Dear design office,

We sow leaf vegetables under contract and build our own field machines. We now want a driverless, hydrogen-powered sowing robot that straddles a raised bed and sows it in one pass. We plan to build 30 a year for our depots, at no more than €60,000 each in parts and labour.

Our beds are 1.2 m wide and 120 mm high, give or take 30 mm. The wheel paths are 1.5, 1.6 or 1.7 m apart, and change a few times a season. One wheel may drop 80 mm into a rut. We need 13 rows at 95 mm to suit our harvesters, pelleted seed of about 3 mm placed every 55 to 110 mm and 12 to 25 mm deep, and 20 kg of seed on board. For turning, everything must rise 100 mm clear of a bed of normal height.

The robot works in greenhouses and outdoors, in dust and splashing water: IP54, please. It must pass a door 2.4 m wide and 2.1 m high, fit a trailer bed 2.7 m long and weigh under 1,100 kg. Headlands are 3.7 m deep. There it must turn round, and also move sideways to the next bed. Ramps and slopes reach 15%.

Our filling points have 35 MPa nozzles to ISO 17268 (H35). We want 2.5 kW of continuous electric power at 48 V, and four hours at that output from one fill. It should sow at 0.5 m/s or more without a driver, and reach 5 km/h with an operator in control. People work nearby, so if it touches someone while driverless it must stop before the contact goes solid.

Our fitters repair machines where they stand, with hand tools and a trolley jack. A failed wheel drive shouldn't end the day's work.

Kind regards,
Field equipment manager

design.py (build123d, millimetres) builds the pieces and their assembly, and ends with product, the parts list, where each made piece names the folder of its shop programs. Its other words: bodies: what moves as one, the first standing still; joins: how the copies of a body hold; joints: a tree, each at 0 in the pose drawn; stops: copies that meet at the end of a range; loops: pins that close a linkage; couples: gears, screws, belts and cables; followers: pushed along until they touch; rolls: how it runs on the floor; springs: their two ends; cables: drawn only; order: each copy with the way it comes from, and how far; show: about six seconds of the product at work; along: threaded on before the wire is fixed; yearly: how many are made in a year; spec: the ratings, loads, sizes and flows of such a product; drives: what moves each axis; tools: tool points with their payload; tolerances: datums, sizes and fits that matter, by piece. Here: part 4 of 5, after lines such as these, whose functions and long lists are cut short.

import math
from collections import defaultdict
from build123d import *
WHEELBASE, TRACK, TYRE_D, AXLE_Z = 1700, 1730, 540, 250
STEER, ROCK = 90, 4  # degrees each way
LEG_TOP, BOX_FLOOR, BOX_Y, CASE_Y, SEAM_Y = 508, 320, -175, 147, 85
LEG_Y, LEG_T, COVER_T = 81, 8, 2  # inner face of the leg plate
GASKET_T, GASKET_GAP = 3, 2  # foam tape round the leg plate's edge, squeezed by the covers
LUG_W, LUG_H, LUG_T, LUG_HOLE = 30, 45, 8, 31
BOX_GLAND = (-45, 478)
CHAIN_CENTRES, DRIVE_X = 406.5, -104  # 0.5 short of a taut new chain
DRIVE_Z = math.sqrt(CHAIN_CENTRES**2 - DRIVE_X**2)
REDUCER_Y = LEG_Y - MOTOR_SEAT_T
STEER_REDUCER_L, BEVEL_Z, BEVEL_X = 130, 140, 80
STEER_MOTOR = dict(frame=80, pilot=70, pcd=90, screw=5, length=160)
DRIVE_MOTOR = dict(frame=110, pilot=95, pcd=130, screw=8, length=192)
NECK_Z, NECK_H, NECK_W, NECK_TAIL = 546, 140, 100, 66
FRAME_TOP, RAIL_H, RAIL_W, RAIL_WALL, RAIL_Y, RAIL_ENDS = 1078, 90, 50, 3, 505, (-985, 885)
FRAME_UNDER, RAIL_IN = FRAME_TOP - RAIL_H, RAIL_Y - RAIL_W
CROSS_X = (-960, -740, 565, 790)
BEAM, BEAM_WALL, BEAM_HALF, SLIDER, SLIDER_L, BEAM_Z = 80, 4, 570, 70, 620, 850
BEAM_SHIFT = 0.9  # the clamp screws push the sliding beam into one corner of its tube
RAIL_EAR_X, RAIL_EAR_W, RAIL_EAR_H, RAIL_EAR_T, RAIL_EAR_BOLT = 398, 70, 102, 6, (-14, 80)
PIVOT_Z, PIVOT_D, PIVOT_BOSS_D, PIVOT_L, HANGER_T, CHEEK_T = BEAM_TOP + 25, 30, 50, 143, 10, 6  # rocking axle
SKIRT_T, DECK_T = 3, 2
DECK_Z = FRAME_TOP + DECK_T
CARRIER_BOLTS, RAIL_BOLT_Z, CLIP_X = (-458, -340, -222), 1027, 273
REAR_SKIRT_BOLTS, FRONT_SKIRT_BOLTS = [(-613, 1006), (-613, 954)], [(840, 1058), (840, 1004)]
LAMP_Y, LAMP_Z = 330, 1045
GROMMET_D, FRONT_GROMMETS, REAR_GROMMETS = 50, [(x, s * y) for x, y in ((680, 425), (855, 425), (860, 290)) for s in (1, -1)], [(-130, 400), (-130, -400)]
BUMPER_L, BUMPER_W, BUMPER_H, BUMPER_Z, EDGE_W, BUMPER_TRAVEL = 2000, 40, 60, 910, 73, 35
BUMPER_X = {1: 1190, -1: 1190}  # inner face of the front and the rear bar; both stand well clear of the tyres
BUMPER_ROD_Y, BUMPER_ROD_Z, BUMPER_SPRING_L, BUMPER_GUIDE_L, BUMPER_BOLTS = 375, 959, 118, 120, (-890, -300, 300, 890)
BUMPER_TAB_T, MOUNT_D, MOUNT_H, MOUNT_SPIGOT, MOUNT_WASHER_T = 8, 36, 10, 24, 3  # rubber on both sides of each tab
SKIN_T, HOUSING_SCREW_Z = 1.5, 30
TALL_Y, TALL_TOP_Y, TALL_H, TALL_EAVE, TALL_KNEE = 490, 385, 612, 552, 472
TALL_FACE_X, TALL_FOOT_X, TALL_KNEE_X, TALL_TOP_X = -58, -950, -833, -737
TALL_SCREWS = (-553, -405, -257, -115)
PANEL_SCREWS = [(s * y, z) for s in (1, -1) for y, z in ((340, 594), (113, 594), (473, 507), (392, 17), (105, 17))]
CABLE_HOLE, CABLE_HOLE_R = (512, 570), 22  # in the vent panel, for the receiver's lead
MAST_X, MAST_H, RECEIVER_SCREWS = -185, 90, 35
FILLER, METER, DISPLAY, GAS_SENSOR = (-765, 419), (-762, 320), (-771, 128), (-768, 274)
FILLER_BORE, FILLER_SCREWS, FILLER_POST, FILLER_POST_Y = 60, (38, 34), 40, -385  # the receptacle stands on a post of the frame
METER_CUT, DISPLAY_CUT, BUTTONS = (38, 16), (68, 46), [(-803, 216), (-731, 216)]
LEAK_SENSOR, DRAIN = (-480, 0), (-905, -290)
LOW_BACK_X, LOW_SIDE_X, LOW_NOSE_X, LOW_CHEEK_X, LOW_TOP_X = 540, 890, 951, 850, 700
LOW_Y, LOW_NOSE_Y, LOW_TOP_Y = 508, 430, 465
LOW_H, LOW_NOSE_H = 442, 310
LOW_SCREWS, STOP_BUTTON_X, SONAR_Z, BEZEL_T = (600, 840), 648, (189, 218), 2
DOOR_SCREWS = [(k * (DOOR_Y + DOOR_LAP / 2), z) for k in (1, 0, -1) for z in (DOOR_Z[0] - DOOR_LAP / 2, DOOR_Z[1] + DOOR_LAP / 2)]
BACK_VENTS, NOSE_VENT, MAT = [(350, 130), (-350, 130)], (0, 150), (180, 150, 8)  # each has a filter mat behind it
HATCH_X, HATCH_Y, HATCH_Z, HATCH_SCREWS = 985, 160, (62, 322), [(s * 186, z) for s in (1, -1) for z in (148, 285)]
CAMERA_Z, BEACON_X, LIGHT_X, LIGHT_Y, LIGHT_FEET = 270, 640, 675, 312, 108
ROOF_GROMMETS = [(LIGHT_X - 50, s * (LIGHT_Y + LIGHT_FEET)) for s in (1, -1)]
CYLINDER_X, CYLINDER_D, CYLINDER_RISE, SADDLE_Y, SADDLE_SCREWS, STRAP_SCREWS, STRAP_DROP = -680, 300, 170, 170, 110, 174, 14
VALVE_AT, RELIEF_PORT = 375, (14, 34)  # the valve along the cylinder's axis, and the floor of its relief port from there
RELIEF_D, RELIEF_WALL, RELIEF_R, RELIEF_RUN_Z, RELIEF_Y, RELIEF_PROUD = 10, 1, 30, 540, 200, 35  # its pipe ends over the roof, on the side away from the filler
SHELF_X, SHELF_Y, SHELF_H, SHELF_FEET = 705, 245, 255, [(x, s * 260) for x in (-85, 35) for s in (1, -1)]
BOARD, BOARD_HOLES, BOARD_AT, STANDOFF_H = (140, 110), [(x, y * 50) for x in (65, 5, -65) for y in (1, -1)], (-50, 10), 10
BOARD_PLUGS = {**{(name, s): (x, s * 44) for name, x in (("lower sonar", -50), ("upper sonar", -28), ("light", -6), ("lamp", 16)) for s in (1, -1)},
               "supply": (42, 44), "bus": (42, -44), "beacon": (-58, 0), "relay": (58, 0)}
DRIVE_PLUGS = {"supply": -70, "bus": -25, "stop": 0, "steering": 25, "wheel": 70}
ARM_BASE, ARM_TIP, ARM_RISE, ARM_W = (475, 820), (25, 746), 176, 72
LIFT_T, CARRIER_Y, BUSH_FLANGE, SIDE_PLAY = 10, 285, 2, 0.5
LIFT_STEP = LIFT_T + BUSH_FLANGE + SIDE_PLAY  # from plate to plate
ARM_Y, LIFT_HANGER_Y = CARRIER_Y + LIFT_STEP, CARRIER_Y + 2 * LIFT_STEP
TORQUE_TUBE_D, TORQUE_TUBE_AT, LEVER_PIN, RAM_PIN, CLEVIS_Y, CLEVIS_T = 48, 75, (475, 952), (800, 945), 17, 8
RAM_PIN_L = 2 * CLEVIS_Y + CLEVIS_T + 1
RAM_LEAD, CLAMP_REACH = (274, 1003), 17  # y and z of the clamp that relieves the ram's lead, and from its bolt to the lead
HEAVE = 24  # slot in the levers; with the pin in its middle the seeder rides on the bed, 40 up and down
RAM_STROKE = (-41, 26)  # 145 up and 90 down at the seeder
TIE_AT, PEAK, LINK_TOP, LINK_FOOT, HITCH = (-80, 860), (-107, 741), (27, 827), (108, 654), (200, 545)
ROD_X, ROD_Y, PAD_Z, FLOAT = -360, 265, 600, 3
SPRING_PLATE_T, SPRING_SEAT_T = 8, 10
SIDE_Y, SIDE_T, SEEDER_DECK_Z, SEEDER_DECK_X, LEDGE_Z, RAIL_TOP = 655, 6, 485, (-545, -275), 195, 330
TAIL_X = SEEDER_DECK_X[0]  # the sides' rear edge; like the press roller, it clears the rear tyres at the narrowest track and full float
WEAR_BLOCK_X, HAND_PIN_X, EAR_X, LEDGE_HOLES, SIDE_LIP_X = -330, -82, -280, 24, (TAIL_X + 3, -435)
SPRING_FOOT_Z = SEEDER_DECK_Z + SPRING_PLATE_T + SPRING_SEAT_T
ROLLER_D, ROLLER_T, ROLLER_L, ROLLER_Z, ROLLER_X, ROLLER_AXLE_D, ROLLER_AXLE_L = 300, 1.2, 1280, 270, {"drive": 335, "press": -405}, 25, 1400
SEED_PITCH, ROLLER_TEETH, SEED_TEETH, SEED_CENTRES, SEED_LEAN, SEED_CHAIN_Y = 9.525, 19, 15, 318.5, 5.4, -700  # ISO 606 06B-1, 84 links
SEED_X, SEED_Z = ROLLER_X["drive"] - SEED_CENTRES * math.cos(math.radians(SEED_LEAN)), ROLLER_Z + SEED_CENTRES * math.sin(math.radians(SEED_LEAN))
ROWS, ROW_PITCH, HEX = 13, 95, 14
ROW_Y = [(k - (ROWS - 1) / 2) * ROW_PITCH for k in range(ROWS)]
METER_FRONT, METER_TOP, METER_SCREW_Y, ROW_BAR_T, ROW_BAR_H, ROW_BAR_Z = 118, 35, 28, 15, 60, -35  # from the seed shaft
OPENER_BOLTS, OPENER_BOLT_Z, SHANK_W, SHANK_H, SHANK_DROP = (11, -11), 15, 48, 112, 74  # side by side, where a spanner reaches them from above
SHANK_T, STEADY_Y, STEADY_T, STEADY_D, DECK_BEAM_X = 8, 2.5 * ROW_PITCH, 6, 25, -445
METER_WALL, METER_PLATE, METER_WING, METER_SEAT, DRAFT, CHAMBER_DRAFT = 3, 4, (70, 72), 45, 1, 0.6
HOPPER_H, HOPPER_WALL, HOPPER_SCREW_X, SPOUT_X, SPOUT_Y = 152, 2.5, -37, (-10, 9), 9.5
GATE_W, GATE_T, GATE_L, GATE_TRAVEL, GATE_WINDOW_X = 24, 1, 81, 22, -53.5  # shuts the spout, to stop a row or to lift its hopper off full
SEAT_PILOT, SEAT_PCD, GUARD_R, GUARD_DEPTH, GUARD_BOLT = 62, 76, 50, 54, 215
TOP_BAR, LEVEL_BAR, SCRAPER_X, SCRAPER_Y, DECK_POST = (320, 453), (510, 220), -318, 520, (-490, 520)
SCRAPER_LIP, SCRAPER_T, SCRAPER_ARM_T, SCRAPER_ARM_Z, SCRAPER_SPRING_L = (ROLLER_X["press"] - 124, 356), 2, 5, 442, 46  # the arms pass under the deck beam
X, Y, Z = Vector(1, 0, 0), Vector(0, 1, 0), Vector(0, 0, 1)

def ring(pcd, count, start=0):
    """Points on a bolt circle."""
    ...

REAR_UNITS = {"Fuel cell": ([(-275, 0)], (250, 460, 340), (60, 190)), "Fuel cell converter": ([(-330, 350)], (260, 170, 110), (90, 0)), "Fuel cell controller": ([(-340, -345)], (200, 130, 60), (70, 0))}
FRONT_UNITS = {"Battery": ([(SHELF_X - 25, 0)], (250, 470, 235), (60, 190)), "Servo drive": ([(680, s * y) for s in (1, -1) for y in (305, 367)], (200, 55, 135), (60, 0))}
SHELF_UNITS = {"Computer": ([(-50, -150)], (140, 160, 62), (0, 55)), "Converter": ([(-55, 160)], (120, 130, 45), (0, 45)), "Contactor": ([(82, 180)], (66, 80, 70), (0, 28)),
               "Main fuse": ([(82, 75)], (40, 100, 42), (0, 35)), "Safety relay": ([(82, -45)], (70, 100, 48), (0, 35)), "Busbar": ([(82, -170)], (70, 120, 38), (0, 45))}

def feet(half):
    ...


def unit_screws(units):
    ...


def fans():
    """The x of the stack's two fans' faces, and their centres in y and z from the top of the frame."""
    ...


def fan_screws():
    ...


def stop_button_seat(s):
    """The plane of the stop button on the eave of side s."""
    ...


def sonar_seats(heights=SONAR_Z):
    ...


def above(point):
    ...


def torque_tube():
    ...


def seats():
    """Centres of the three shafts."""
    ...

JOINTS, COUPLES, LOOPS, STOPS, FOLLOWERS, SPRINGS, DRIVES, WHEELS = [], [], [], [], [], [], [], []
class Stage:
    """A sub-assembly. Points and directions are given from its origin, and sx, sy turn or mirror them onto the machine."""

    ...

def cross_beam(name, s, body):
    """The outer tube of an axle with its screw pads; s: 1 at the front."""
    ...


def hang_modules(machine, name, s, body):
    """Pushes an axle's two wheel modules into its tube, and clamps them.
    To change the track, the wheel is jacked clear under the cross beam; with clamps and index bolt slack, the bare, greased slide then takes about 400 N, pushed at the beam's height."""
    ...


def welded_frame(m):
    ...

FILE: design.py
def bolted_sheets(m):
    m.put("Stack carrier", (CARRIER_BOLTS[1], 0, FRAME_TOP), way=-Z, travel=110)
    m.put("Rear skirt", (RAIL_ENDS[0] - SKIRT_T - 3, 0, FRAME_TOP), way=-X, travel=450)
    skirt = m.part("front skirt")
    skirt.put("Front skirt", (LOW_NOSE_X, 0, FRAME_TOP))
    skirt.put("Lamp", *((LOW_NOSE_X, s * LAMP_Y, LAMP_Z) for s in (1, -1)), z=X)
    skirt.screws("Cap screw M5x12", [(LOW_NOSE_X - SKIRT_T, s * LAMP_Y + k * 55, LAMP_Z) for s in (1, -1) for k in (1, -1)], -X)
    m.fit(skirt, X, 270)
    for s in (1, -1):
        m.put("Cable clip", (CLIP_X, s * RAIL_IN, RAIL_BOLT_Z), z=-s * Y, x=-s * X)
        for points, outside, inside in (([(x, RAIL_BOLT_Z) for x in CARRIER_BOLTS], 0, DECK_T), ([(CLIP_X, RAIL_BOLT_Z)], 0, 4), (REAR_SKIRT_BOLTS[:1], SKIRT_T, 0), (FRONT_SKIRT_BOLTS, SKIRT_T, 0)):
            m.screws("Bolt M10x70", [(x, s * (RAIL_Y + outside), z) for x, z in points], s * Y)
            m.put("Lock nut M10", *((x, s * (RAIL_IN - inside), z) for x, z in points), z=-s * Y, travel=25, path=[-s * Y * 130, X * 70, -Z * 220] if points is FRONT_SKIRT_BOLTS else None)
        ear = (RAIL_EAR_X + RAIL_EAR_BOLT[0], s * (RAIL_Y - (RAIL_W - RAIL_EAR_T) / 2), FRAME_TOP + RAIL_EAR_BOLT[1])
        m.screws("Bolt M10x16", [(REAR_SKIRT_BOLTS[1][0], s * (RAIL_Y + SKIRT_T), REAR_SKIRT_BOLTS[1][1]), ear], s * Y)


def stand_units(stage, units, z, under):
    for name, (places, _, _) in units.items():
        stage.put(name, *((*p, z) for p in places))
    stage.screws("Cap screw M6x12", [(*p, z - under) for p in unit_screws(units)], -Z)


def power_plant(m):
    stand_units(m, REAR_UNITS, DECK_Z, 2 * DECK_T)
    store = Stage("gas store", "frame", (CYLINDER_X, 0, DECK_Z + CYLINDER_RISE))
    cylinder = store.put("Cylinder", (0, 0, 0), z=-Y)
    valve = store.put("Cylinder valve", (0, 0, 0), z=-Y, together=True)
    for y in (SADDLE_Y, -SADDLE_Y):
        store.put("Cylinder saddle", (0, y, 0), way=-Z, travel=170)
        store.put("Cylinder strap", (0, y, 0), travel=170, clamp=cylinder)
    store.screws("Bolt M8x16", [(x, y, -STRAP_DROP) for x, y in feet((STRAP_SCREWS, SADDLE_Y))], Z)
    m.fit(store, Z, 100)
    m.screws("Bolt M8x16", [(CYLINDER_X + x, y, FRAME_TOP) for x, y in feet((SADDLE_SCREWS, SADDLE_Y))], -Z)
    m.put("Relief pipe", (CYLINDER_X + RELIEF_PORT[0], -VALVE_AT, DECK_Z + CYLINDER_RISE + RELIEF_PORT[1]), travel=30, crimp=valve)
    for piece, s in (("Filler", -1), ("Filler nut", 1)):  # all gas joints are made and leak-tested before the hood goes on
        m.put(piece, (FILLER[0], FILLER_POST_Y + s * FILLER_POST / 2, FRAME_TOP + FILLER[1]), z=s * Y, travel=80)

    stand_units(m, FRONT_UNITS, DECK_Z, DECK_T)
    shelf = Stage("control shelf", "frame", (SHELF_X, 0, DECK_Z))
    sheet = shelf.put("Shelf", (0, 0, 0))
    shelf.put("Clinch nut", *((*p, DECK_T) for p in SHELF_FEET), travel=10, press=sheet)
    posts = [Vector(BOARD_AT) + Vector(*p, SHELF_H - DECK_T) for p in BOARD_HOLES]
    shelf.put("Standoff", *posts, way=-Z, travel=20, press=sheet)
    shelf.put("IO board", (*BOARD_AT, SHELF_H - DECK_T + STANDOFF_H))
    shelf.screws("Cap screw M3x8", [p + Z * (STANDOFF_H + 1.6) for p in posts], Z)
    stand_units(shelf, SHELF_UNITS, SHELF_H, DECK_T)
    m.fit(shelf, Z, 280)
    m.screws("Cap screw M6x12", [(SHELF_X + x, y, FRAME_TOP) for x, y in SHELF_FEET], -Z)


def tall_housing(m):
    h = Stage("tall housing", "frame", (0, 0, FRAME_TOP))
    side = lambda p, inside=0: (p[0], inside - TALL_Y, p[1])
    hood = h.put("Tall hood", (0, 0, 0))
    h.put("Tall end", (0, 0, 0), way=-X + Z, weld=hood)
    h.put("Tall frame", (TALL_FACE_X - SKIN_T, 0, 0), way=X, weld=hood)
    h.put("Antenna mast", (MAST_X, 0, TALL_H), weld=hood)
    h.put("Receiver", (MAST_X, 0, TALL_H + MAST_H))
    h.screws("Cap screw M6x12", [(MAST_X + x, y, TALL_H + MAST_H - COVER_T) for x, y in feet((RECEIVER_SCREWS, RECEIVER_SCREWS))], -Z)
    h.put("Filler cap", side(FILLER), z=-Y, press=h.put("Filler flange", side(FILLER), z=-Y))
    corners = [(FILLER[0] + i, FILLER[1] + j) for i, j in feet(FILLER_SCREWS)]
    h.screws("Cap screw M5x16", [side(p, -6) for p in corners], -Y)
    h.put("Nut M5", *(side(p, SKIN_T) for p in corners), z=Y, travel=15)
    for name, p in (("Meter", METER), ("Display", DISPLAY)):
        case = h.put(name, side(p), z=-Y)
        h.put(f"{name} glass", side(p), z=-Y, together=True)
        h.put(f"{name} clip", side(p), z=-Y, way=Y, press=case)  # it ratchets onto ribs of the case
    h.put("Button", *(side(p) for p in BUTTONS), z=-Y)
    h.put("Panel nut M18", *(side(p, SKIN_T) for p in BUTTONS), z=Y)
    h.put("Leak sensor", side(GAS_SENSOR, SKIN_T), z=Y)
    h.screws("Button screw M6x10", [side((GAS_SENSOR[0] + s * 30, GAS_SENSOR[1])) for s in (1, -1)], -Y)
    h.put("Leak sensor", (*LEAK_SENSOR, TALL_H - SKIN_T), z=-Z, x=Y)
    h.screws("Button screw M6x10", [(LEAK_SENSOR[0], LEAK_SENSOR[1] + s * 30, TALL_H) for s in (1, -1)], Z)
    vent = Vector(CYLINDER_X + RELIEF_PORT[0], RELIEF_Y, TALL_H)
    h.put("Pipe grommet", vent - Z * SKIN_T, travel=20, snap=hood)
    m.fit(h, Z, TALL_H + RELIEF_PROUD + 20)
    h.steps = m.steps  # the rest goes onto the machine, once the hood's leads are plugged in through its open end
    for s in (1, -1):
        h.screws("Bolt M6x10", [(x, s * TALL_Y, HOUSING_SCREW_Z) for x in TALL_SCREWS], s * Y)
    h.put("Rain cap", vent + Z * RELIEF_PROUD, travel=25, press="Relief pipe-1")
    h.put("Air box", (fans()[0], 0, 0), way=X)
    h.put("Cap screw M6x12", *((fans()[0] + SKIN_T, *p) for p in fan_screws()), z=X, travel=100)
    h.put("Air filter", (TALL_FACE_X - SKIN_T, 0, 0), way=X)
    h.put("Panel grommet", (TALL_FACE_X, 0, 0), way=X, travel=20, snap=h.put("Vent panel", (TALL_FACE_X, 0, 0), way=X))
    h.screws("Bolt M6x10", [(TALL_FACE_X, *p) for p in PANEL_SCREWS], X)

def low_housing(m):
    h = Stage("low housing", "frame", (0, 0, FRAME_TOP))
    roof = h.put("Low roof", (0, 0, 0))
    nose = h.put("Low nose", (0, 0, 0), way=X - Z, weld=roof)
    sides = [h.put("Low side", (0, 0, 0), way=Y, weld=[roof, nose]), h.put("Low side mirrored", (0, 0, 0), way=-Y, weld=[roof, nose])]
    back = h.put("Low back", (0, 0, 0), way=-X, weld=[roof, *sides])
    h.put("Clinch nut", *((LOW_BACK_X + SKIN_T, *p) for p in DOOR_SCREWS), z=X, travel=10, press=back)
    h.put("Door gasket", (LOW_BACK_X, 0, 0), way=-X, travel=20, glue=back)
    h.put("Filter mat", *((LOW_BACK_X + SKIN_T, *p) for p in BACK_VENTS), z=X, travel=20, glue=back)
    h.put("Filter mat", (LOW_NOSE_X - SKIN_T, *NOSE_VENT), z=-X, travel=20, glue=nose)
    h.put("Roof grommet", (LOW_NOSE_X - SKIN_T, 0, CAMERA_Z), z=X, travel=20, snap=nose)
    h.put("Clinch nut", *((LOW_NOSE_X - SKIN_T, *p) for p in HATCH_SCREWS), z=-X, travel=10, press=nose)
    for s in (1, -1):
        seat = stop_button_seat(s)
        h.put("Stop button", seat.origin, z=seat.z_dir)
        h.put("Panel nut M22", seat.origin - seat.z_dir * SKIN_T, z=-seat.z_dir)
        bar = h.put("Light bar", (LIGHT_X, s * LIGHT_Y, LOW_H))
        h.put("Light lens", (LIGHT_X, s * LIGHT_Y, LOW_H), together=True, glue=bar)
    for seat in sonar_seats(SONAR_Z[:1]):
        h.put("Sonar bezel", seat.origin, z=seat.z_dir, x=Z)
    for seat in sonar_seats():
        h.put("Sonar", seat.origin + seat.z_dir * BEZEL_T, z=seat.z_dir, x=Z)
        h.put("Panel nut M18", seat.origin - seat.z_dir * SKIN_T, z=-seat.z_dir, x=Z.cross(seat.z_dir), travel=40)
    h.put("Roof grommet", *((*p, LOW_H - SKIN_T) for p in ROOF_GROMMETS), travel=20, snap=roof)
    base = h.put("Beacon base", (BEACON_X, 0, LOW_H))
    h.put("Beacon lens", (BEACON_X, 0, LOW_H), together=True, glue=base)
    h.put("Beacon guard", (BEACON_X, 0, LOW_H), together=True, press=base)
    points = [(LIGHT_X, s * LIGHT_Y + k * LIGHT_FEET) for s in (1, -1) for k in (1, -1)] + [(BEACON_X + x, y) for x, y in ring(70, 3)]
    h.screws("Cap screw M6x12", [(*p, LOW_H - SKIN_T) for p in points], -Z)
    hatch = h.part("hatch")
    hatch.put("Hatch", (0, 0, 0))
    hatch.put("Camera", (HATCH_X, 0, CAMERA_Z), z=X)
    hatch.screws("Cap screw M5x12", [(HATCH_X - SKIN_T, s * 45, CAMERA_Z) for s in (1, -1)], -X)
    h.fit(hatch, X, 200)
    h.screws("Bolt M6x10", [(LOW_NOSE_X + SKIN_T, *p) for p in HATCH_SCREWS], X)
    m.fit(h, Z, 380)
    h.steps = m.steps  # the door goes on last: the housing's leads are plugged in, and fuses changed, through its opening
    for s in (1, -1):
        h.screws("Bolt M6x10", [(x, s * LOW_Y, HOUSING_SCREW_Z) for x in LOW_SCREWS], s * Y)
    h.put("Service door", (LOW_BACK_X - GASKET_GAP, 0, 0), way=-X)
    h.screws("Bolt M6x10", [(LOW_BACK_X - GASKET_GAP - COVER_T, *p) for p in DOOR_SCREWS], -X)


def rocking_axle(m, stops):
    beam, tube_copy = cross_beam("rear", -1, "rear axle")
    x = -WHEELBASE / 2
    boss = beam.put("Pivot boss", (BEAM_SHIFT, 0, BEAM / 2 + PIVOT_BOSS_D / 2), z=X, way=Z, weld=tube_copy)
    for s in (1, -1):
        beam.put("Pivot cheek", (s * (BEAM + CHEEK_T) / 2, 0, BEAM / 2 + PIVOT_BOSS_D / 2), x=Y, way=s * X, weld=[tube_copy, boss])
    beam.put("Grease nipple", (BEAM_SHIFT, PIVOT_BOSS_D / 2, BEAM / 2 + PIVOT_BOSS_D / 2), z=Y, travel=15)
    for s in (1, -1):
        beam.put("Pivot bush", (BEAM_SHIFT + s * PIVOT_L / 2, 0, BEAM / 2 + PIVOT_BOSS_D / 2), z=s * X, press=boss)
    m.fit(beam, -Z, 120)
    m.put("Rocking pin", (CROSS_X[1] - RAIL_W / 2, 0, PIVOT_Z), z=X, travel=210)
    m.put("Washer M20", (CROSS_X[0] + RAIL_W / 2, 0, PIVOT_Z), z=-X)
    m.put("Lock nut M20", (CROSS_X[0] + RAIL_W / 2 - 3, 0, PIVOT_Z), z=-X)
    # Only uneven ground turns it.
    m.joint("rock", "hinge", "frame", "rear axle", (x, 0, PIVOT_Z), X, range=[-ROCK, ROCK], holds_by="load")
    STOPS.extend({"joint": "rock", "at": s * ROCK, "between": [tube_copy, stop]} for s, stop in zip((1, -1), stops))


def bumper(m, name, s, guides):
    body = f"{name} bumper"
    b, fixed = Stage(body, body, (s * BUMPER_X[s], 0, 0), s, s), Stage(name, "frame", (s * BUMPER_X[s], 0, 0), s, s)
    fixed.steps, face, tab = m.steps, -BUMPER_SPRING_L, MOUNT_WASHER_T + MOUNT_H + BUMPER_TAB_T / 2
    bar = b.put("Bumper bar", (BUMPER_W / 2, 0, BUMPER_Z), x=Y)
    rods = [(k * s * BUMPER_ROD_Y, BUMPER_ROD_Z) for k in (1, -1)]
    b.put("Bumper tab", *((tab, *p) for p in rods), x=Y, weld=bar)
    b.put("Bumper sleeve", *((0, y, BUMPER_Z) for y in BUMPER_BOLTS), z=X, weld=bar)
    b.put("Safety edge", (BUMPER_W, 0, BUMPER_Z), x=-Y, way=X)
    b.screws("Bolt M8x50", [(0, y, BUMPER_Z) for y in BUMPER_BOLTS], -X)
    for k in (1, -1):
        b.put("Tube plug", (BUMPER_W / 2, k * BUMPER_L / 2, BUMPER_Z), z=k * Y, press=bar)
    for k in (1, -1):
        b.put("Rubber mount", *((tab + k * BUMPER_TAB_T / 2, *p) for p in rods), z=k * X, travel=15)
        b.put("Wide washer M12", *((tab + k * (tab - MOUNT_WASHER_T), *p) for p in rods), z=k * X, travel=15)
    pushed = b.put("Bumper rod", *((0, *p) for p in rods), z=X, way=-X)
    b.screws("Bolt M12x50", [(2 * tab, *p) for p in rods], X)
    springs = b.put("Bumper spring", *((face + BUSH_FLANGE, *p) for p in rods), z=X, way=-X, travel=280)
    bushes = [[fixed.put("Lift bush", (x, *p), z=way, travel=20, press=guide) for x, way in ((face, X), (face - BUMPER_GUIDE_L, -X))] for p, guide in zip(rods, guides)]
    m.fit(b, s * X, 200)
    back = face - BUMPER_GUIDE_L - BUSH_FLANGE
    washers = fixed.put("Washer M12", *((back, *p) for p in rods), z=-X, travel=25, body=body)
    fixed.put("Bolt M12x20", *((back - 2.5, *p) for p in rods), z=-X, travel=25, body=body)
    b.joint(body, "slide", "frame", body, (face, 0, BUMPER_ROD_Z), s * X, range=[-BUMPER_TRAVEL, 0])
    STOPS.extend([{"joint": body, "at": 0, "between": [washers[0], bushes[0][1]]}, {"joint": body, "at": -BUMPER_TRAVEL, "between": [pushed[0], bushes[0][0]]}])
    SPRINGS.extend({"copy": spring, "from": ["frame", b.point((face + BUSH_FLANGE, *p))], "to": [body, b.point((0, *p))]} for spring, p in zip(springs, rods))


def pivot(stage, point, s, out, body):
    """A pin through an arm's bush into the plate beside it; out: 1 if its head lies outboard. s: the machine's side."""
    x, z = point
    stage.put("Lift pin", (x, s * (ARM_Y + out * (LIFT_T / 2 + SIDE_PLAY)), z), z=s * out * Y, body=body)
    for piece, off in (("Washer M12", 0), ("Lock nut M12", 2.5)):
        stage.put(piece, (x, s * (ARM_Y - out * (LIFT_T / 2 + LIFT_STEP + off)), z), z=-s * out * Y, travel=30, body=body)


def bushes(stage, plate_copy, s, *pivots):
    for (x, z), out in pivots:
        stage.put("Lift bush", (x, s * (ARM_Y - out * LIFT_T / 2), z), z=-s * out * Y, travel=20, press=plate_copy)


def lift(m):
    spot = lambda p, y=0: Vector(p[0], y, p[1])
    along = (spot(ARM_TIP) - spot(ARM_BASE)).normalized()
    lower = Stage("lower arms", "lower arms")
    shaft = lower.put("Torque tube", spot(torque_tube()), z=Y)
    for s in (1, -1):
        lever = lower.put("Lift lever", spot(torque_tube(), s * CLEVIS_Y), way=s * Y, travel=300, weld=shaft)
    arms = {s: lower.put("Lift arm", spot(ARM_BASE, s * ARM_Y), z=along.cross(Y), x=along, way=s * Y, weld=shaft) for s in (1, -1)}
    for s, arm in arms.items():
        bushes(lower, arm, s, (ARM_BASE, -1), (ARM_TIP, 1))
    m.fit(lower, -Z, 240)
    for s, side in ((1, "left"), (-1, "right")):
        pivot(m, ARM_BASE, s, -1, "frame")
        upper = Stage(f"{side} upper arm", f"{side} upper arm")
        bushes(upper, upper.put("Lift arm", spot(above(ARM_BASE), s * ARM_Y), z=along.cross(Y), x=along), s, (above(ARM_BASE), -1), (above(ARM_TIP), 1))
        m.fit(upper, -s * Y, 60)
        pivot(m, above(ARM_BASE), s, -1, "frame")
        m.joint(upper.name, "hinge", "frame", upper.name, spot(above(ARM_BASE), s * ARM_Y), Y)
        LOOPS.append({"between": [upper.name, "carrier"], "at": m.point(spot(above(ARM_TIP), s * ARM_Y)), "axis": Y})

    ram = spot(LEVER_PIN) - spot(RAM_PIN)
    case = m.put("Ram", spot(RAM_PIN), z=ram, x=Y.cross(ram), path=[-Z * 35, -X * 6, -Z * 200], body="ram")
    rod = m.put("Ram rod", spot(LEVER_PIN), z=ram, x=Y.cross(ram), body="ram rod", together=True)
    cheek = CLEVIS_Y + CLEVIS_T / 2
    m.put("Washer M12", spot(RAM_PIN, -cheek), z=-Y, travel=15)
    for p, body, head, nut in ((RAM_PIN, "frame", cheek + 2.5, cheek), (LEVER_PIN, "lever pin", RAM_PIN_L / 2, RAM_PIN_L / 2)):  # the first is clamped, the second runs free
        pin = m.put("Ram pin", spot(p, -head), z=-Y, travel=70, body=body)
        for y in (nut, nut + 2):  # two, to bridge the thread's run-out
            m.put("Washer M10", spot(p, y), z=Y, travel=25, body=body)
        m.put("Lock nut M10", spot(p, nut + 4), z=Y, travel=25, body=body)

    carrier = Stage("carrier", "carrier")
    tie, pads = carrier.put("Carrier tie", spot(TIE_AT), z=Y), {}
    for s in (1, -1):
        carrier.put("Lift carrier", spot(ARM_TIP, s * CARRIER_Y), way=s * Y, weld=tie)
    m.fit(carrier, -Z, 300)
    for s, side in ((1, "left"), (-1, "right")):
        for point in (ARM_TIP, above(ARM_TIP)):
            pivot(m, point, s, 1, "carrier")
        bracket = Stage(f"{side} tool bracket", "carrier")
        plate_copy = bracket.put("Tool bracket", spot(PEAK, s * ARM_Y))
        pads[s] = bracket.put("Spring pad", (ROD_X, s * ROD_Y, PAD_Z), x=s * X, way=-Z, weld=plate_copy)
        bushes(bracket, plate_copy, s, (PEAK, 1), (HITCH, 1))
        m.fit(bracket, s * Y, 100)
        pivot(m, PEAK, s, 1, "carrier")
        m.body, step, face = "carrier", LIFT_STEP, ARM_Y + LIFT_T / 2
        m.put("Link spacer", spot(LINK_TOP, s * (face - step)), z=s * Y)
        m.put("Link spacer", spot(LINK_TOP, s * face), spot(LINK_FOOT, s * face), z=s * Y)
        m.put("Tilt link", spot(LINK_TOP, s * (face + step + 10.5)), z=s * Y, x=spot(LINK_FOOT) - spot(LINK_TOP))
        for point, length, back in ((LINK_TOP, 80, step), (LINK_FOOT, 65, 0)):
            m.screws(f"Bolt M16x{length}", [spot(point, s * (face + step + 21))], s * Y)
            m.put("Lock nut M16", spot(point, s * (face - LIFT_T - back)), z=-s * Y, travel=30)
        m.body = "frame"

    m.joint("lift", "slide", "ram", "ram rod", spot(RAM_PIN) + ram * 0.6, ram.normalized(), range=list(RAM_STROKE))
    m.joint("ram", "hinge", "frame", "ram", spot(RAM_PIN), Y)
    m.joint("lower arms", "hinge", "frame", "lower arms", spot(ARM_BASE), Y)
    m.joint("carrier", "hinge", "lower arms", "carrier", spot(ARM_TIP), Y)
    m.joint("heave", "turn-slide", "lower arms", "lever pin", spot(LEVER_PIN), ram.normalized(), about=Y, range={"slide": [0, HEAVE]})
    FOLLOWERS.append({"joint": "heave.slide", "between": [pin, lever], "toward": -1})  # the seeder's weight keeps the pin at the slot's end
    STOPS.extend({"joint": "heave.slide", "at": end, "between": [pin, lever]} for end in (0, HEAVE))
    LOOPS.append({"between": ["ram rod", "lever pin"], "at": m.point(spot(LEVER_PIN)), "axis": Y})
    DRIVES.append({"joint": "lift", "by": [case, rod], "rated": 8000, "peak": 10000, "speed": 9, "brake": True})  # its screw locks itself, in place of a brake
    return pads


def seeder_frame(f):
    outer, deck_x = SIDE_Y + SIDE_T, sum(SEEDER_DECK_X) / 2
    bars = [f.put("Row bar", (SEED_X + METER_FRONT, 0, SEED_Z + ROW_BAR_Z))]
    sides = {s: f.put("Seeder side", (SEED_X, s * (SIDE_Y + SIDE_T / 2), SEED_Z), way=s * Y, weld=bars) for s in (1, -1)}
    deck_copy = f.put("Seeder deck", (deck_x, 0, SEEDER_DECK_Z), weld=list(sides.values()))
    f.put("Deck beam", (DECK_BEAM_X, 0, SEEDER_DECK_Z - 23), x=Y, way=-Z, weld=[deck_copy, *sides.values()])
    f.put("Shaft steady", *((SEED_X, s * STEADY_Y, SEED_Z) for s in (1, -1)), way=-X, weld=bars)
    level = f.put("Levelling bar", (LEVEL_BAR[0], 0, LEVEL_BAR[1]), x=Y, way=X, weld=list(sides.values()))
    f.put("Levelling tine", *((LEVEL_BAR[0] + 19, y, LEVEL_BAR[1] + 18) for y in (-110, 110)), way=X, weld=level)
    f.put("Drive scraper", (LEVEL_BAR[0], 0, LEVEL_BAR[1] + 20), weld=level)
    uprights = [f.put("Upright", (TOP_BAR[0], s * SIDE_Y, RAIL_TOP), x=s * X, weld=side) for s, side in sides.items()]
    top = f.put("Top bar", (TOP_BAR[0], 0, TOP_BAR[1]), x=Y, weld=uprights)
    for s, side in sides.items():
        f.put("Hitch lug", (HITCH[0], s * CARRIER_Y, HITCH[1]), way=Z - X, weld=top)
        ledge = f.put("Side ledge", (0, s * outer, LEDGE_Z + 3), z=s * Y, weld=side)
        f.put("Side lip", (0, s * outer, LEDGE_Z + 8), z=s * Y, weld=side)
        f.put("Lashing ear", (EAR_X, s * (outer + 30), LEDGE_Z + 6), weld=ledge)
        post = f.put("Corner post", (TAIL_X + 20, s * (outer + 20), 400), z=s * Y, x=Z, weld=side)
        f.put("Hole strip", (TAIL_X + 9, s * (outer + 40), 400), x=s * Y, way=s * Y, weld=post)  # outboard, where the rear tyre clears it at every track
        f.put("Deck post", (DECK_POST[0], s * DECK_POST[1], SEEDER_DECK_Z), z=Y, x=Z, way=Z, weld=deck_copy)
    run = (Vector(ROLLER_X["drive"], 0, ROLLER_Z) - Vector(SEED_X, 0, SEED_Z)).normalized()
    f.put("Guard post", Vector(ROLLER_X["drive"], -outer, ROLLER_Z) - run * GUARD_BOLT, z=-Y, weld=sides[-1])
    for s in (1, -1):
        y = s * (outer + LEDGE_HOLES)
        f.put("Wear block", (WEAR_BLOCK_X, y, LEDGE_Z), way=-Z)
        f.screws("Bolt M10x50", [(WEAR_BLOCK_X, y, LEDGE_Z - 30)], -Z)
        f.put("Lock nut M10", (WEAR_BLOCK_X, y, LEDGE_Z + 6), travel=20)
    f.put("Hand pin", (HAND_PIN_X, -outer - LEDGE_HOLES, LEDGE_Z + 6), travel=25)
    f.put("Lock nut M10", (HAND_PIN_X, -outer - LEDGE_HOLES, LEDGE_Z), z=-Z, travel=20)
    return run


def seeder(m, pads):
    f, outer = Stage("seeder", "seeder"), SIDE_Y + SIDE_T
    run, both = seeder_frame(f), lambda x, y, z: [(x, s * y, z) for s in (1, -1)]
    f.put("Spring plate", *both(ROD_X, ROD_Y, SEEDER_DECK_Z))
    f.put("Spring seat", *both(ROD_X, ROD_Y, SEEDER_DECK_Z + SPRING_PLATE_T))
    rods = f.put("Spring rod", *both(ROD_X, ROD_Y, SPRING_FOOT_Z))
    f.put("Lock nut M16", *both(ROD_X, ROD_Y, SEEDER_DECK_Z - 3), z=-Z)
    springs = f.put("Float spring", *both(ROD_X, ROD_Y, SPRING_FOOT_Z), travel=180)
    scraper = f.part("scraper")
    blade = scraper.put("Roller scraper", (SCRAPER_LIP[0], 0, SCRAPER_LIP[1]))
    scraper.put("Scraper arm", *both(SCRAPER_X, SCRAPER_Y, SEEDER_DECK_Z - 3), weld=blade)
    f.fit(scraper, -Z, 300)
    f.screws("Bolt M10x70", both(SCRAPER_X, SCRAPER_Y, SEEDER_DECK_Z - 3 - SCRAPER_ARM_T), -Z)
    f.put("Scraper spring", *both(SCRAPER_X, SCRAPER_Y, SEEDER_DECK_Z), travel=80)
    f.put("Washer M10", *both(SCRAPER_X, SCRAPER_Y, SEEDER_DECK_Z + SCRAPER_SPRING_L))
    f.put("Lock nut M10", *both(SCRAPER_X, SCRAPER_Y, SEEDER_DECK_Z + SCRAPER_SPRING_L + 2))

    rows = lambda x, z, y=0: [(SEED_X + x, row + y, SEED_Z + z) for row in ROW_Y]
    face = METER_FRONT + ROW_BAR_T
    for s in (1, -1):
        f.put("Steady bush", (SEED_X, s * (STEADY_Y + STEADY_T / 2 + 0.5), SEED_Z), z=s * Y, travel=20, body="seed shaft")
    for k, meter in enumerate(f.put("Meter body", *rows(0, 0), way=-X)):
        f.put("Meter cover", rows(METER_FRONT, 0)[k], way=X, travel=10, glue=meter)
        f.put("Insert M4x8", rows(HOPPER_SCREW_X, METER_TOP)[k], travel=15, press=meter)
    seat = METER_FRONT - METER_PLATE + (METER_SCREW_Y - 5) * math.tan(math.radians(DRAFT))
    f.put("Washer M5", *(p for s in (1, -1) for p in rows(seat, ROW_BAR_Z, s * METER_SCREW_Y)), z=-X, travel=10)
    f.screws("Cap screw M5x16", [p for s in (1, -1) for p in rows(seat - 1, ROW_BAR_Z, s * METER_SCREW_Y)], -X)
    for k, (x, y, z) in enumerate(rows(face, ROW_BAR_Z - SHANK_DROP)):
        opener = f.part(f"opener {k + 1}")
        shank = opener.put("Opener shank", (x, y, z))
        opener.put("Opener boot", (x + 35, y, z), way=-Z, weld=shank)
        f.fit(opener, X, 140)
    f.screws("Bolt M8x20", [p for y in OPENER_BOLTS for p in rows(face + SHANK_T, ROW_BAR_Z + OPENER_BOLT_Z, y)], X)
    f.put("Cell wheel", *rows(0, 0), z=Y, way=Z, travel=110, body="seed shaft")
    f.put("Seed brush", *rows(0, 0), travel=60)
    f.put("Seed shaft", (SEED_X, -10, SEED_Z), z=-Y, x=Z, travel=1400, body="seed shaft")

    for name, x in ROLLER_X.items():
        roller = Stage(f"{name} roller", f"{name} roller", (x, 0, ROLLER_Z))
        shift = -8 * (name == "drive")
        axle = roller.put("Roller axle", (0, shift, 0), z=Y)
        ends = [roller.put("Roller end", (0, s * (ROLLER_L / 2 - 10), 0), z=s * Y, travel=90, weld=axle) for s in (1, -1)]
        roller.put("Roller shell", (0, 0, 0), z=Y, x=-Z, travel=1360, weld=ends)
        for s in (1, -1):
            roller.put("Axle plug", (0, shift + s * ROLLER_AXLE_L / 2, 0), z=s * Y, travel=20, press=axle)
        f.fit(roller, -Z, 330)
        roller.joint(roller.name, "hinge", "seeder", roller.name, (0, 0, 0), Y)
    for (x, z), body in zip(seats(), ("drive roller", "press roller", "seed shaft")):
        for s in (1, -1):
            seat = f.put("Bearing seat", (x, s * outer, z), z=s * Y, x=Z)
            f.screws("Cap screw M6x16", [(x + i, s * (outer + 8), z + j) for i, j in ring(SEAT_PCD, 3, 90)], s * Y)
            inner, collar = f.bearing("Seeder bearing", (x, s * (outer - 7), z), s * Y, body, "seeder", seat), Vector(x, s * (outer + 8), z)
            if body == "seed shaft":
                f.put("Hex sleeve", collar, z=s * Y, body=body, press=inner)
                f.put("Set screw M6x10", collar + Vector(HEX / 2 + 10, s * 7, 0), z=X, travel=15, body=body)
            elif body == "press roller" or s > 0:
                f.put("Axle collar", collar, z=s * Y, body=body)
                f.put("Set screw M8x10", collar + Vector(ROLLER_AXLE_D / 2 + 10, s * 10, 0), z=X, travel=15, body=body)
    drive, seed = Vector(ROLLER_X["drive"], SEED_CHAIN_Y, ROLLER_Z), Vector(SEED_X, SEED_CHAIN_Y, SEED_Z)
    wheels = [f.put("Seed sprocket", seed, z=-Y, body="seed shaft"), f.put("Roller sprocket", drive, z=-Y, body="drive roller")]
    f.put("Set screw M6x10", seed + Vector(HEX / 2 + 10, 11, 0), z=X, travel=15, body="seed shaft")
    f.put("Set screw M8x10", drive + Vector(ROLLER_AXLE_D / 2 + 10, 14, 0), z=X, travel=15, body="drive roller")
    chain = f.put("Seed chain", drive, z=Y, x=-run, in_place="wound")
    guard, seat = f.part("chain guard"), Vector(drive.X, -outer, drive.Z)
    guard.put("Guard face", seat, z=-Y, x=run)
    guard.put("Guard rim", seat, z=-Y, x=run, way=Y, weld="Guard face-1")
    f.fit(guard, -Y, 70)
    f.screws("Bolt M8x12", [seat - run * GUARD_BOLT - Y * GUARD_DEPTH], -Y)
    hoppers = f.put("Hopper", *rows(0, METER_TOP), travel=100)
    gates = [f.put("Seed gate", point, way=-X, together=k > 0, body=f"gate {k + 1}") for k, point in enumerate(rows(0, METER_TOP + HOPPER_WALL))]
    clamps = rows(HOPPER_SCREW_X, METER_TOP + HOPPER_WALL + GATE_T)
    for k, (gate, bolt) in enumerate(zip(gates, f.put("Hopper bolt", *clamps, travel=170))):
        f.joint(f"gate {k + 1}", "slide", "seeder", f"gate {k + 1}", clamps[k], X, range=[0, GATE_TRAVEL], holds_by=[bolt, gate])
        STOPS.extend({"joint": f"gate {k + 1}", "at": end, "between": [gate, bolt]} for end in (0, GATE_TRAVEL))
    for k, (point, hopper) in enumerate(zip(rows(0, METER_TOP + HOPPER_H), hoppers)):
        f.put("Hopper lid", point, travel=20, together=k > 0, snap=hopper)

    m.fit(f, -Z, 200)
    for s in (1, -1):
        pivot(m, HITCH, s, 1, "seeder")
    washers = m.put("Washer M16", *both(ROD_X, ROD_Y, PAD_Z + 8), travel=80, body="seeder")
    for z in (11, 25.8):
        m.put("Nut M16", *both(ROD_X, ROD_Y, PAD_Z + z), travel=80, body="seeder")
    m.joint("float", "hinge", "carrier", "seeder", (HITCH[0], 0, HITCH[1]), Y, range=[0, FLOAT])
    m.joint("seed shaft", "hinge", "seeder", "seed shaft", (SEED_X, 0, SEED_Z), Y)
    COUPLES.append({"follows": "seed shaft", "drive": "drive roller", "between": wheels, "belt": chain})
    STOPS.extend([{"joint": "float", "at": 0, "between": [washers[0], pads[1]]}, {"joint": "float", "at": FLOAT, "between": [rods[0], pads[1]]}])
    SPRINGS.extend({"copy": spring, "from": ["seeder", m.point(foot)], "to": ["carrier", m.point(head)]} for spring, foot, head in zip(springs, both(ROD_X, ROD_Y, SPRING_FOOT_Z), both(ROD_X, ROD_Y, PAD_Z)))


machine = Stage("machine")
rock_stops, bumper_guides = welded_frame(machine)
bolted_sheets(machine)
power_plant(machine)
rocking_axle(machine, rock_stops)
hang_modules(machine, "front", 1, "frame")
hang_modules(machine, "rear", -1, "rear axle")
spring_pads = lift(machine)
bumper(machine, "front", 1, bumper_guides[1])
bumper(machine, "rear", -1, bumper_guides[-1])
tall_housing(machine)
low_housing(machine)
seeder(machine, spring_pads)


# ---------------------------------------------------------------- cables and hoses
# Each is drawn as fast to its body. Ties and plugs are left out, and the bows under the frame hang free and give 100 of slack for track and rock
# 48 V rail, 270 A with all axes at rated torque and 580 A at peak: battery (300 A, 600 A for 10 s) > fuse box, slow 300 A way > contactor > busbar (both 400 A), 50 mm2 silicone.
#   Each two-axis servo drive (63 A, 140 A peak) hangs on a slow 125 A way of the busbar, 16 mm2 silicone.
#   The fuel cell converter (55 A, two cores of 10 mm2) charges the battery through the 63 A way, ahead of the contactor. A 10 mm2 link brings minus from the busbar to the fuse box.
#   Wheel motor (45 A, 100 A peak): hybrid cable 14, 6 mm2 with brake and encoder pairs. Steering motor (18 A, 40 A peak): hybrid cable 11, 2.5 mm2, likewise.
#   The drives give the 24 V brake outputs. The outer drive of each side works its front corner, the inner drive its rear corner.
# 24 V rail: converter (30 A), on the 25 A way, with a fuse for each load. Computer 2 A, IO board 3 A, safety relay with the contactor's coil 1 A, fuel cell controller 8 A, lift ram 12 A.
#   The ram has its own driver; its cable, the battery's, the controller's and the computer's carry a CAN pair, joined at the converter's terminal block.
#   One push button is the on/off: by way of that block it wakes the battery's BMS, which isolates the pack when off. The other starts the stack.
# IO board, lacquered: switches the beacon, both light bars and both lamps; reads the four sonars and the safety relay's state. Camera and receiver are fed by the computer.
# Fuel cell controller: fans and purge valve of the stack, the cylinder's valve, both leak sensors, display, meter and buttons.
# Stop circuit: two stop buttons and two bumper edges > safety relay > contactor coil, and by a two-channel lead to each side's drives, safe torque off. The brakes then close.
#   Its second contact drops the converter's switched way, which feeds the ram and, by a lead of its own, the coil of the cylinder's valve; the fuel cell controller switches that coil's return.
#   Driverless, the drives' safely limited speed holds 0.6 m/s: it stops in 61, within the bumper's 86 of give. The full 1.7 m/s is for transfer, under a hold-to-run remote control.
# Hydrogen: filler > cylinder valve (35 MPa) > regulator > stack (0.05 MPa) > purge valve > drain, behind the frame. The relief device blows its rain cap off, and vents straight up outside the roof.
# Air: vent panel > filter > air box > fans > stack > tall housing > slots in its rear end.
CABLES, to = [], dict


def run(d, body, *route, stage=machine):
    """A stretch of cable that is fast to one body, with its corners rounded. A corner is a point, or to(...) with the coordinates that change."""
    corners = []
    for p in route:
        corners.append(Vector(*(p.get(axis, old) for axis, old in zip("xyz", corners[-1]))) if isinstance(p, dict) else Vector(p))
    ways = [(b - a).normalized() for a, b in zip(corners, corners[1:])]
    points = [(corners[0], ways[0])]
    for p, a, b in zip(corners[1:], ways, ways[1:]):
        back = 3.2 * d * math.tan(math.radians(a.get_angle(b)) / 2)
        points += [(p - a * back, a), (p + b * back, b)]
    return [[body, stage.point(p), stage.way(way)] for p, way in (*points, (corners[-1], ways[-1]))]


def cable(d, *route, then=(), finish="black rubber"):
    """A cable that starts on the frame; then: its stretches on other bodies, with a free loop before each."""
    CABLES.append({"d": d, "finish": finish, "through": sum(then, run(d, "frame", *route))})


def port(name, x, y, z, copy=0):
    """A point on a unit, from the middle of its base."""
    base = (SHELF_X, 0, DECK_Z + SHELF_H) if name in SHELF_UNITS else (0, 0, DECK_Z)
    return Vector(base) + Vector({**REAR_UNITS, **FRONT_UNITS, **SHELF_UNITS}[name][0][copy]) + Vector(x, y, z)


def drive_plug(name, s, end):
    return port("Servo drive", DRIVE_PLUGS[name], 0, 149, (end > 0) + 2 * (s < 0))


def onto_board(plug, z):
    """The last two corners of a cable that comes in at height z and drops into a plug of the board."""
    p = Vector(SHELF_X, 0, DECK_Z + SHELF_H - DECK_T + STANDOFF_H + 1.6) + Vector(BOARD_AT) + Vector(BOARD_PLUGS[plug])
    return (p.X, p.Y, z), p


def housed(x, y, z):
    return Vector(x, y, FRAME_TOP + z)


def motor_cables(end, s):
    name = f"{'front' if end > 0 else 'rear'} {'left' if s > 0 else 'right'}"
    leg = Stage(name, origin=(end * WHEELBASE / 2, s * TRACK / 2, AXLE_Z), sx=end, sy=s)
    if end > 0:
        wheel = [to(z=1280), to(x=863, y=s * 417), to(z=915), to(x=740)]
        steering = [to(z=1305), to(x=846, y=s * 431), to(z=940), to(x=660), to(y=s * 510, z=930), to(x=778, y=s * 545, z=912)]
    else:
        wheel = [to(z=1345), to(x=690, y=s * 433), to(z=961), to(x=500, y=s * 440), to(x=-560), to(x=-740, z=940)]
        steering = [to(z=1330), to(x=668, y=s * 433), to(z=980), to(x=500, y=s * 440), to(x=-520), to(x=-640, y=s * 300, z=935), to(x=-785, y=s * 440, z=950), to(y=s * 530, z=925)]
    gland, plug_z, top = Vector(BOX_GLAND[0], BOX_Y, BOX_GLAND[1]), DRIVE_Z, NECK_Z + NECK_H + STEER_REDUCER_L + STEER_MOTOR["length"] - 70
    plug_x, plug_y = DRIVE_X + BEVEL_X + DRIVE_MOTOR["length"] - 70, REDUCER_Y - BEVEL_Z - DRIVE_MOTOR["frame"] / 2 - 12
    bow = (-110, BOX_Y - 35, BOX_FLOOR + 15), to(x=60, y=BOX_Y - 60), gland - Y * 76  # laid flat along the box, it sweeps no wider than the box's corners
    cable(14, drive_plug("wheel", s, end), *wheel, (end * 750, s * 545, 890), (end * 760, s * 662, 875), to(z=815),
          then=[run(14, f"{name} leg", *bow, to(y=BOX_Y + 58), to(x=plug_x, y=plug_y), to(z=plug_z), stage=leg)])
    cable(11, drive_plug("steering", s, end), *steering, to(y=s * 600, z=885),
          then=[run(11, f"{name} beam", (-80, -90, 590), to(y=-45), to(z=740), (-54, 0, top - 45), to(z=top), stage=leg)])


def power_cables():
    cable(12, port("Battery", 143, 150, 185), to(x=875), to(y=100, z=1383), port("Main fuse", 6, 25, 48), finish="#c0281e rubber")
    cable(12, port("Main fuse", -6, -25, 48), to(x=738), to(y=160, z=1413), port("Contactor", -6, -20, 78), finish="#c0281e rubber")
    cable(12, port("Contactor", 6, 20, 76), to(x=848), to(y=-140, z=1379), port("Busbar", 6, 30, 44), finish="#c0281e rubber")
    cable(12, port("Battery", 143, -150, 185), to(x=875), to(y=-200, z=1379), port("Busbar", 6, -30, 44))
    for s, end, x, y, z in ((-1, -1, -24, -50, 1430), (-1, 1, -24, -35, 1452), (1, -1, -24, 50, 1446), (1, 1, -24, 10, 1466)):
        plug = drive_plug("supply", s, end)
        cable(13, port("Busbar", x, y, 38), to(z=z), (plug.X, plug.Y, z), plug)
    for x, finish in ((-20, "#c0281e rubber"), (20, "black rubber")):
        cable(10, port("Fuel cell", x, 250, 220), to(y=330), port("Fuel cell converter", 55 + x, -20, 110), finish=finish)
    cable(14, port("Fuel cell converter", 130, 50, 70), to(x=REAR_GROMMETS[0][0]), to(z=961), to(x=60, y=420), to(x=600), to(x=720, y=292), to(x=864), to(z=1180), (926, 220, 1290), to(y=75, z=1365),
          port("Main fuse", 20, 0, 30))
    cable(8, port("Busbar", 35, 0, 28), to(x=851), to(y=45), port("Main fuse", 20, -30, 28))
    cable(5, port("Battery", 125, 200, 120), to(x=850), to(y=241, z=1368), to(x=680), port("Converter", 30, 65, 33))
    cable(8, port("Main fuse", -20, -10, 20), to(x=738), to(y=125), port("Converter", 60, -35, 20))


def control_cables():
    cable(6, port("Converter", 47, -55, 45), to(z=1402), *onto_board("supply", 1402))
    cable(6, port("Converter", -60, -30, 20), to(x=565), to(y=-120), port("Computer", -70, 30, 20))
    cable(5, port("Converter", 55, -20, 45), to(z=1430), to(x=770, y=-10), port("Safety relay", -17, 35, 48))
    cable(4, port("Safety relay", 35, 30, 15), to(x=840), to(y=160), port("Contactor", 33, -20, 15))
    cable(4, port("Safety relay", -20, 10, 48), to(z=1398), *onto_board("relay", 1398))
    cable(5, port("Computer", 42, 80, 45), to(y=-34), onto_board("bus", 0)[1])
    cable(5, port("Computer", 70, 70, 20), port("Safety relay", -35, -35, 20))
    for s, end, y in ((-1, -1, -70), (-1, 1, -50), (1, -1, 60), (1, 1, 40)):
        plug, x = drive_plug("bus", s, end), 0 if end < 0 else 14
        cable(6, port("Computer", x, y, 62), to(z=1420 + 9 * (end > 0) + 60 * (s < 0)), to(x=plug.X, y=plug.Y), plug)
    cable(6, housed(HATCH_X, 0, CAMERA_Z), to(x=925), to(x=900, y=-102, z=1290), to(x=862), to(z=1410), to(x=760), to(x=750, z=1385), port("Computer", 70, 48, 50))
    cable(5, housed(BEACON_X, 0, LOW_H), to(z=1490), *onto_board("beacon", 1490))
    for s, way in ((1, [to(z=1440), (680, 305, 1440)]), (-1, [to(z=1402), to(y=-250), (730, -310, 1352), to(x=680, y=-305)])):
        inner, outer = (drive_plug("stop", s, end) for end in (-1, 1))
        cable(5, port("Safety relay", 2, s * 28, 48), *way, inner)
        cable(5, inner + Y * s * 6, to(z=inner.Z + 45), to(y=outer.Y), outer)
    for s in (1, -1):
        y, button, inward = s * (LIGHT_Y + LIGHT_FEET), housed(*stop_button_seat(s).origin), -stop_button_seat(s).z_dir
        cable(5, housed(LIGHT_X - 26, y - s * 50, LOW_H + 28), to(x=LIGHT_X - 50), to(y=y), to(z=1500), *onto_board(("light", s), 1500))
        cable(5, (LOW_NOSE_X, s * LAMP_Y, LAMP_Z), to(x=920), to(x=874, y=s * 301), to(z=1090), to(x=890, y=s * 315, z=1200), to(z=1370), to(x=690, y=s * 265, z=1410), *onto_board(("lamp", s), 1410))
        cable(5, button + inward * 48, button + inward * 75, (800, s * 440, 1400), to(x=808, y=s * 250, z=1440), to(y=-45 + s * 15), port("Safety relay", 21, s * 15, 48))
    for seat, plug in zip(sonar_seats(), ((row, s) for s in (1, -1) for row in ("lower sonar", "upper sonar"))):
        s, x, p = plug[1], onto_board(plug, 0)[1].X, seat.origin + Z * FRAME_TOP
        cable(4, p - seat.z_dir * (32 - BEZEL_T), p - seat.z_dir * 47, to(x=850, y=s * 480), to(x=x - 45), to(z=1404), to(y=s * 280), to(x=x, y=s * 220), *onto_board(plug, 1404))
    ram, back = Vector(RAM_PIN[0], 0, RAM_PIN[1]), (Vector(LEVER_PIN) - Vector(RAM_PIN)).normalized()
    motor, grip = ram + Vector(back.X, 0, back.Y) * 58 + Y * 95, Vector(CROSS_X[3] + RAIL_W / 2 + LUG_HOLE - CLAMP_REACH, *RAM_LEAD) + Y * 7
    cable(8, port("Converter", 0, 65, 20), to(y=252), to(x=847), to(y=280, z=1150), to(z=1068), grip + Z * 25, to(z=935), to(y=220), then=[run(8, "ram", motor + Y * 40, motor)])
    cable(5, port("Safety relay", 35, -20, 15), to(x=890), to(y=-262, z=1320), to(x=868, y=-280, z=1110), to(z=960), to(x=930, y=-345), to(x=1040), then=[run(5, "front bumper", *bumper_lead(1, -220))])
    cable(5, port("Safety relay", 35, -35, 40), to(x=900), to(y=-275), to(z=1330), to(x=858, y=-303, z=1110), to(z=945), to(x=720), to(x=600, y=-430, z=971), to(x=-330), to(x=-500, y=-300, z=965), to(x=-700, y=-240), to(x=-1040),
          then=[run(5, "rear bumper", *bumper_lead(-1, -220))])


def bumper_lead(s, y):
    """It passes under the bar into the safety edge."""
    return (s * (BUMPER_X[s] - 10), y, BUMPER_Z - 58), to(x=s * (BUMPER_X[s] + BUMPER_W + 9)), to(z=BUMPER_Z - 27)

def plant_cables():
    controller = lambda x, y, z=60: port("Fuel cell controller", x, y, z)
    cable(8, port("Converter", -60, 20, 20), to(x=553), to(y=-256), to(x=846, z=1300), to(y=-280, z=1150), to(z=961), to(x=720), to(x=600, y=-420), to(x=20), to(x=-130, y=-392), to(z=1110), controller(100, -47, 30))
    cable(7, port("Computer", -30, -80, 20), to(y=-270), to(x=856, z=1325), to(y=-291, z=1150), to(z=979), to(x=720), to(x=600, y=-420), to(x=20), to(x=-130, y=-410), to(z=1300),
          (-110, -200, 1580), housed(-110, 0, sum(CABLE_HOLE) / 2), to(x=TALL_FACE_X + 32), housed(TALL_FACE_X + 32, -67, TALL_H + 9), to(x=-135), housed(MAST_X, 0, TALL_H + 25), to(z=FRAME_TOP + TALL_H + MAST_H - 16))
    cable(8, controller(20, 30), to(z=1220), port("Fuel cell", -45, -230, 140))
    cable(6, controller(100, 30, 30), to(x=-90), to(y=320), port("Fuel cell converter", 130, -30, 30))
    cable(6, controller(-90, -30), to(z=DECK_Z + CYLINDER_RISE), (CYLINDER_X + 92, -VALVE_AT, DECK_Z + CYLINDER_RISE))
    cable(5, port("Converter", -60, 20, 36), to(x=553), to(y=-256), to(x=700), to(x=868, z=1335), to(y=-300, z=1250), to(x=845, y=-298, z=1150), to(z=970), to(x=720), to(x=600, y=-420), to(x=20), to(x=-142, y=-401), to(z=1110),
          to(x=-220, y=-432), to(x=-470), (-530, -VALVE_AT - 13, 1190), to(z=DECK_Z + CYLINDER_RISE), to(x=CYLINDER_X + 92))
    cable(5, controller(-70, 10), to(z=1600), to(x=LEAK_SENSOR[0], y=-70), to(z=FRAME_TOP + TALL_H - 15), to(y=-40))
    for k, ((x, z), depth) in enumerate(((DISPLAY, 32), (BUTTONS[1], 32), (BUTTONS[0], 32), (GAS_SENSOR, 35.5), (METER, 24))):
        p, lane = housed(x, depth - TALL_Y, z), -436 + 10 * (k == 2)
        cable(5, controller(-80 + 12 * k, -55), to(z=p.Z + 10 * (k == 2)), to(x=-560, y=lane), to(x=p.X, z=p.Z), p)
    valve, inlet, outlet = Vector(CYLINDER_X, -VALVE_AT, DECK_Z + CYLINDER_RISE), port("Fuel cell", -60, -250, 290), port("Fuel cell", 60, -250, 290)
    cable(6, housed(FILLER[0], FILLER_POST_Y + FILLER_POST / 2 + 26, FILLER[1]), to(y=-300), (valve.X - 16, valve.Y, 1400), valve + Vector(-16, 0, 32), finish="stainless steel")
    cable(8, valve - Z * 72, to(z=valve.Z - 105), to(x=-490), to(y=-300, z=inlet.Z), to(x=inlet.X), inlet, finish="#3a6fc4 plastic")
    cable(8, outlet, to(y=-278), to(y=-260, z=DECK_Z + 40), to(x=-460), to(x=-540, y=DRAIN[1], z=DECK_Z + 34), to(x=DRAIN[0], z=DECK_Z + 30), to(z=955), to(x=-1020, z=940), finish="#3a6fc4 plastic")


for corner in ((end, side) for end in (1, -1) for side in (1, -1)):
    motor_cables(*corner)
power_cables()
control_cables()
plant_cables()


# ---------------------------------------------------------------- pieces
GREY, RED, ZINC, BLACK = "#555a5c paint", "#d0201a paint", "zinc steel", "black plastic"
S235, S355, SHEET, STAINLESS = "mild steel S235", "structural steel S355", "steel DC01", "stainless steel 304"
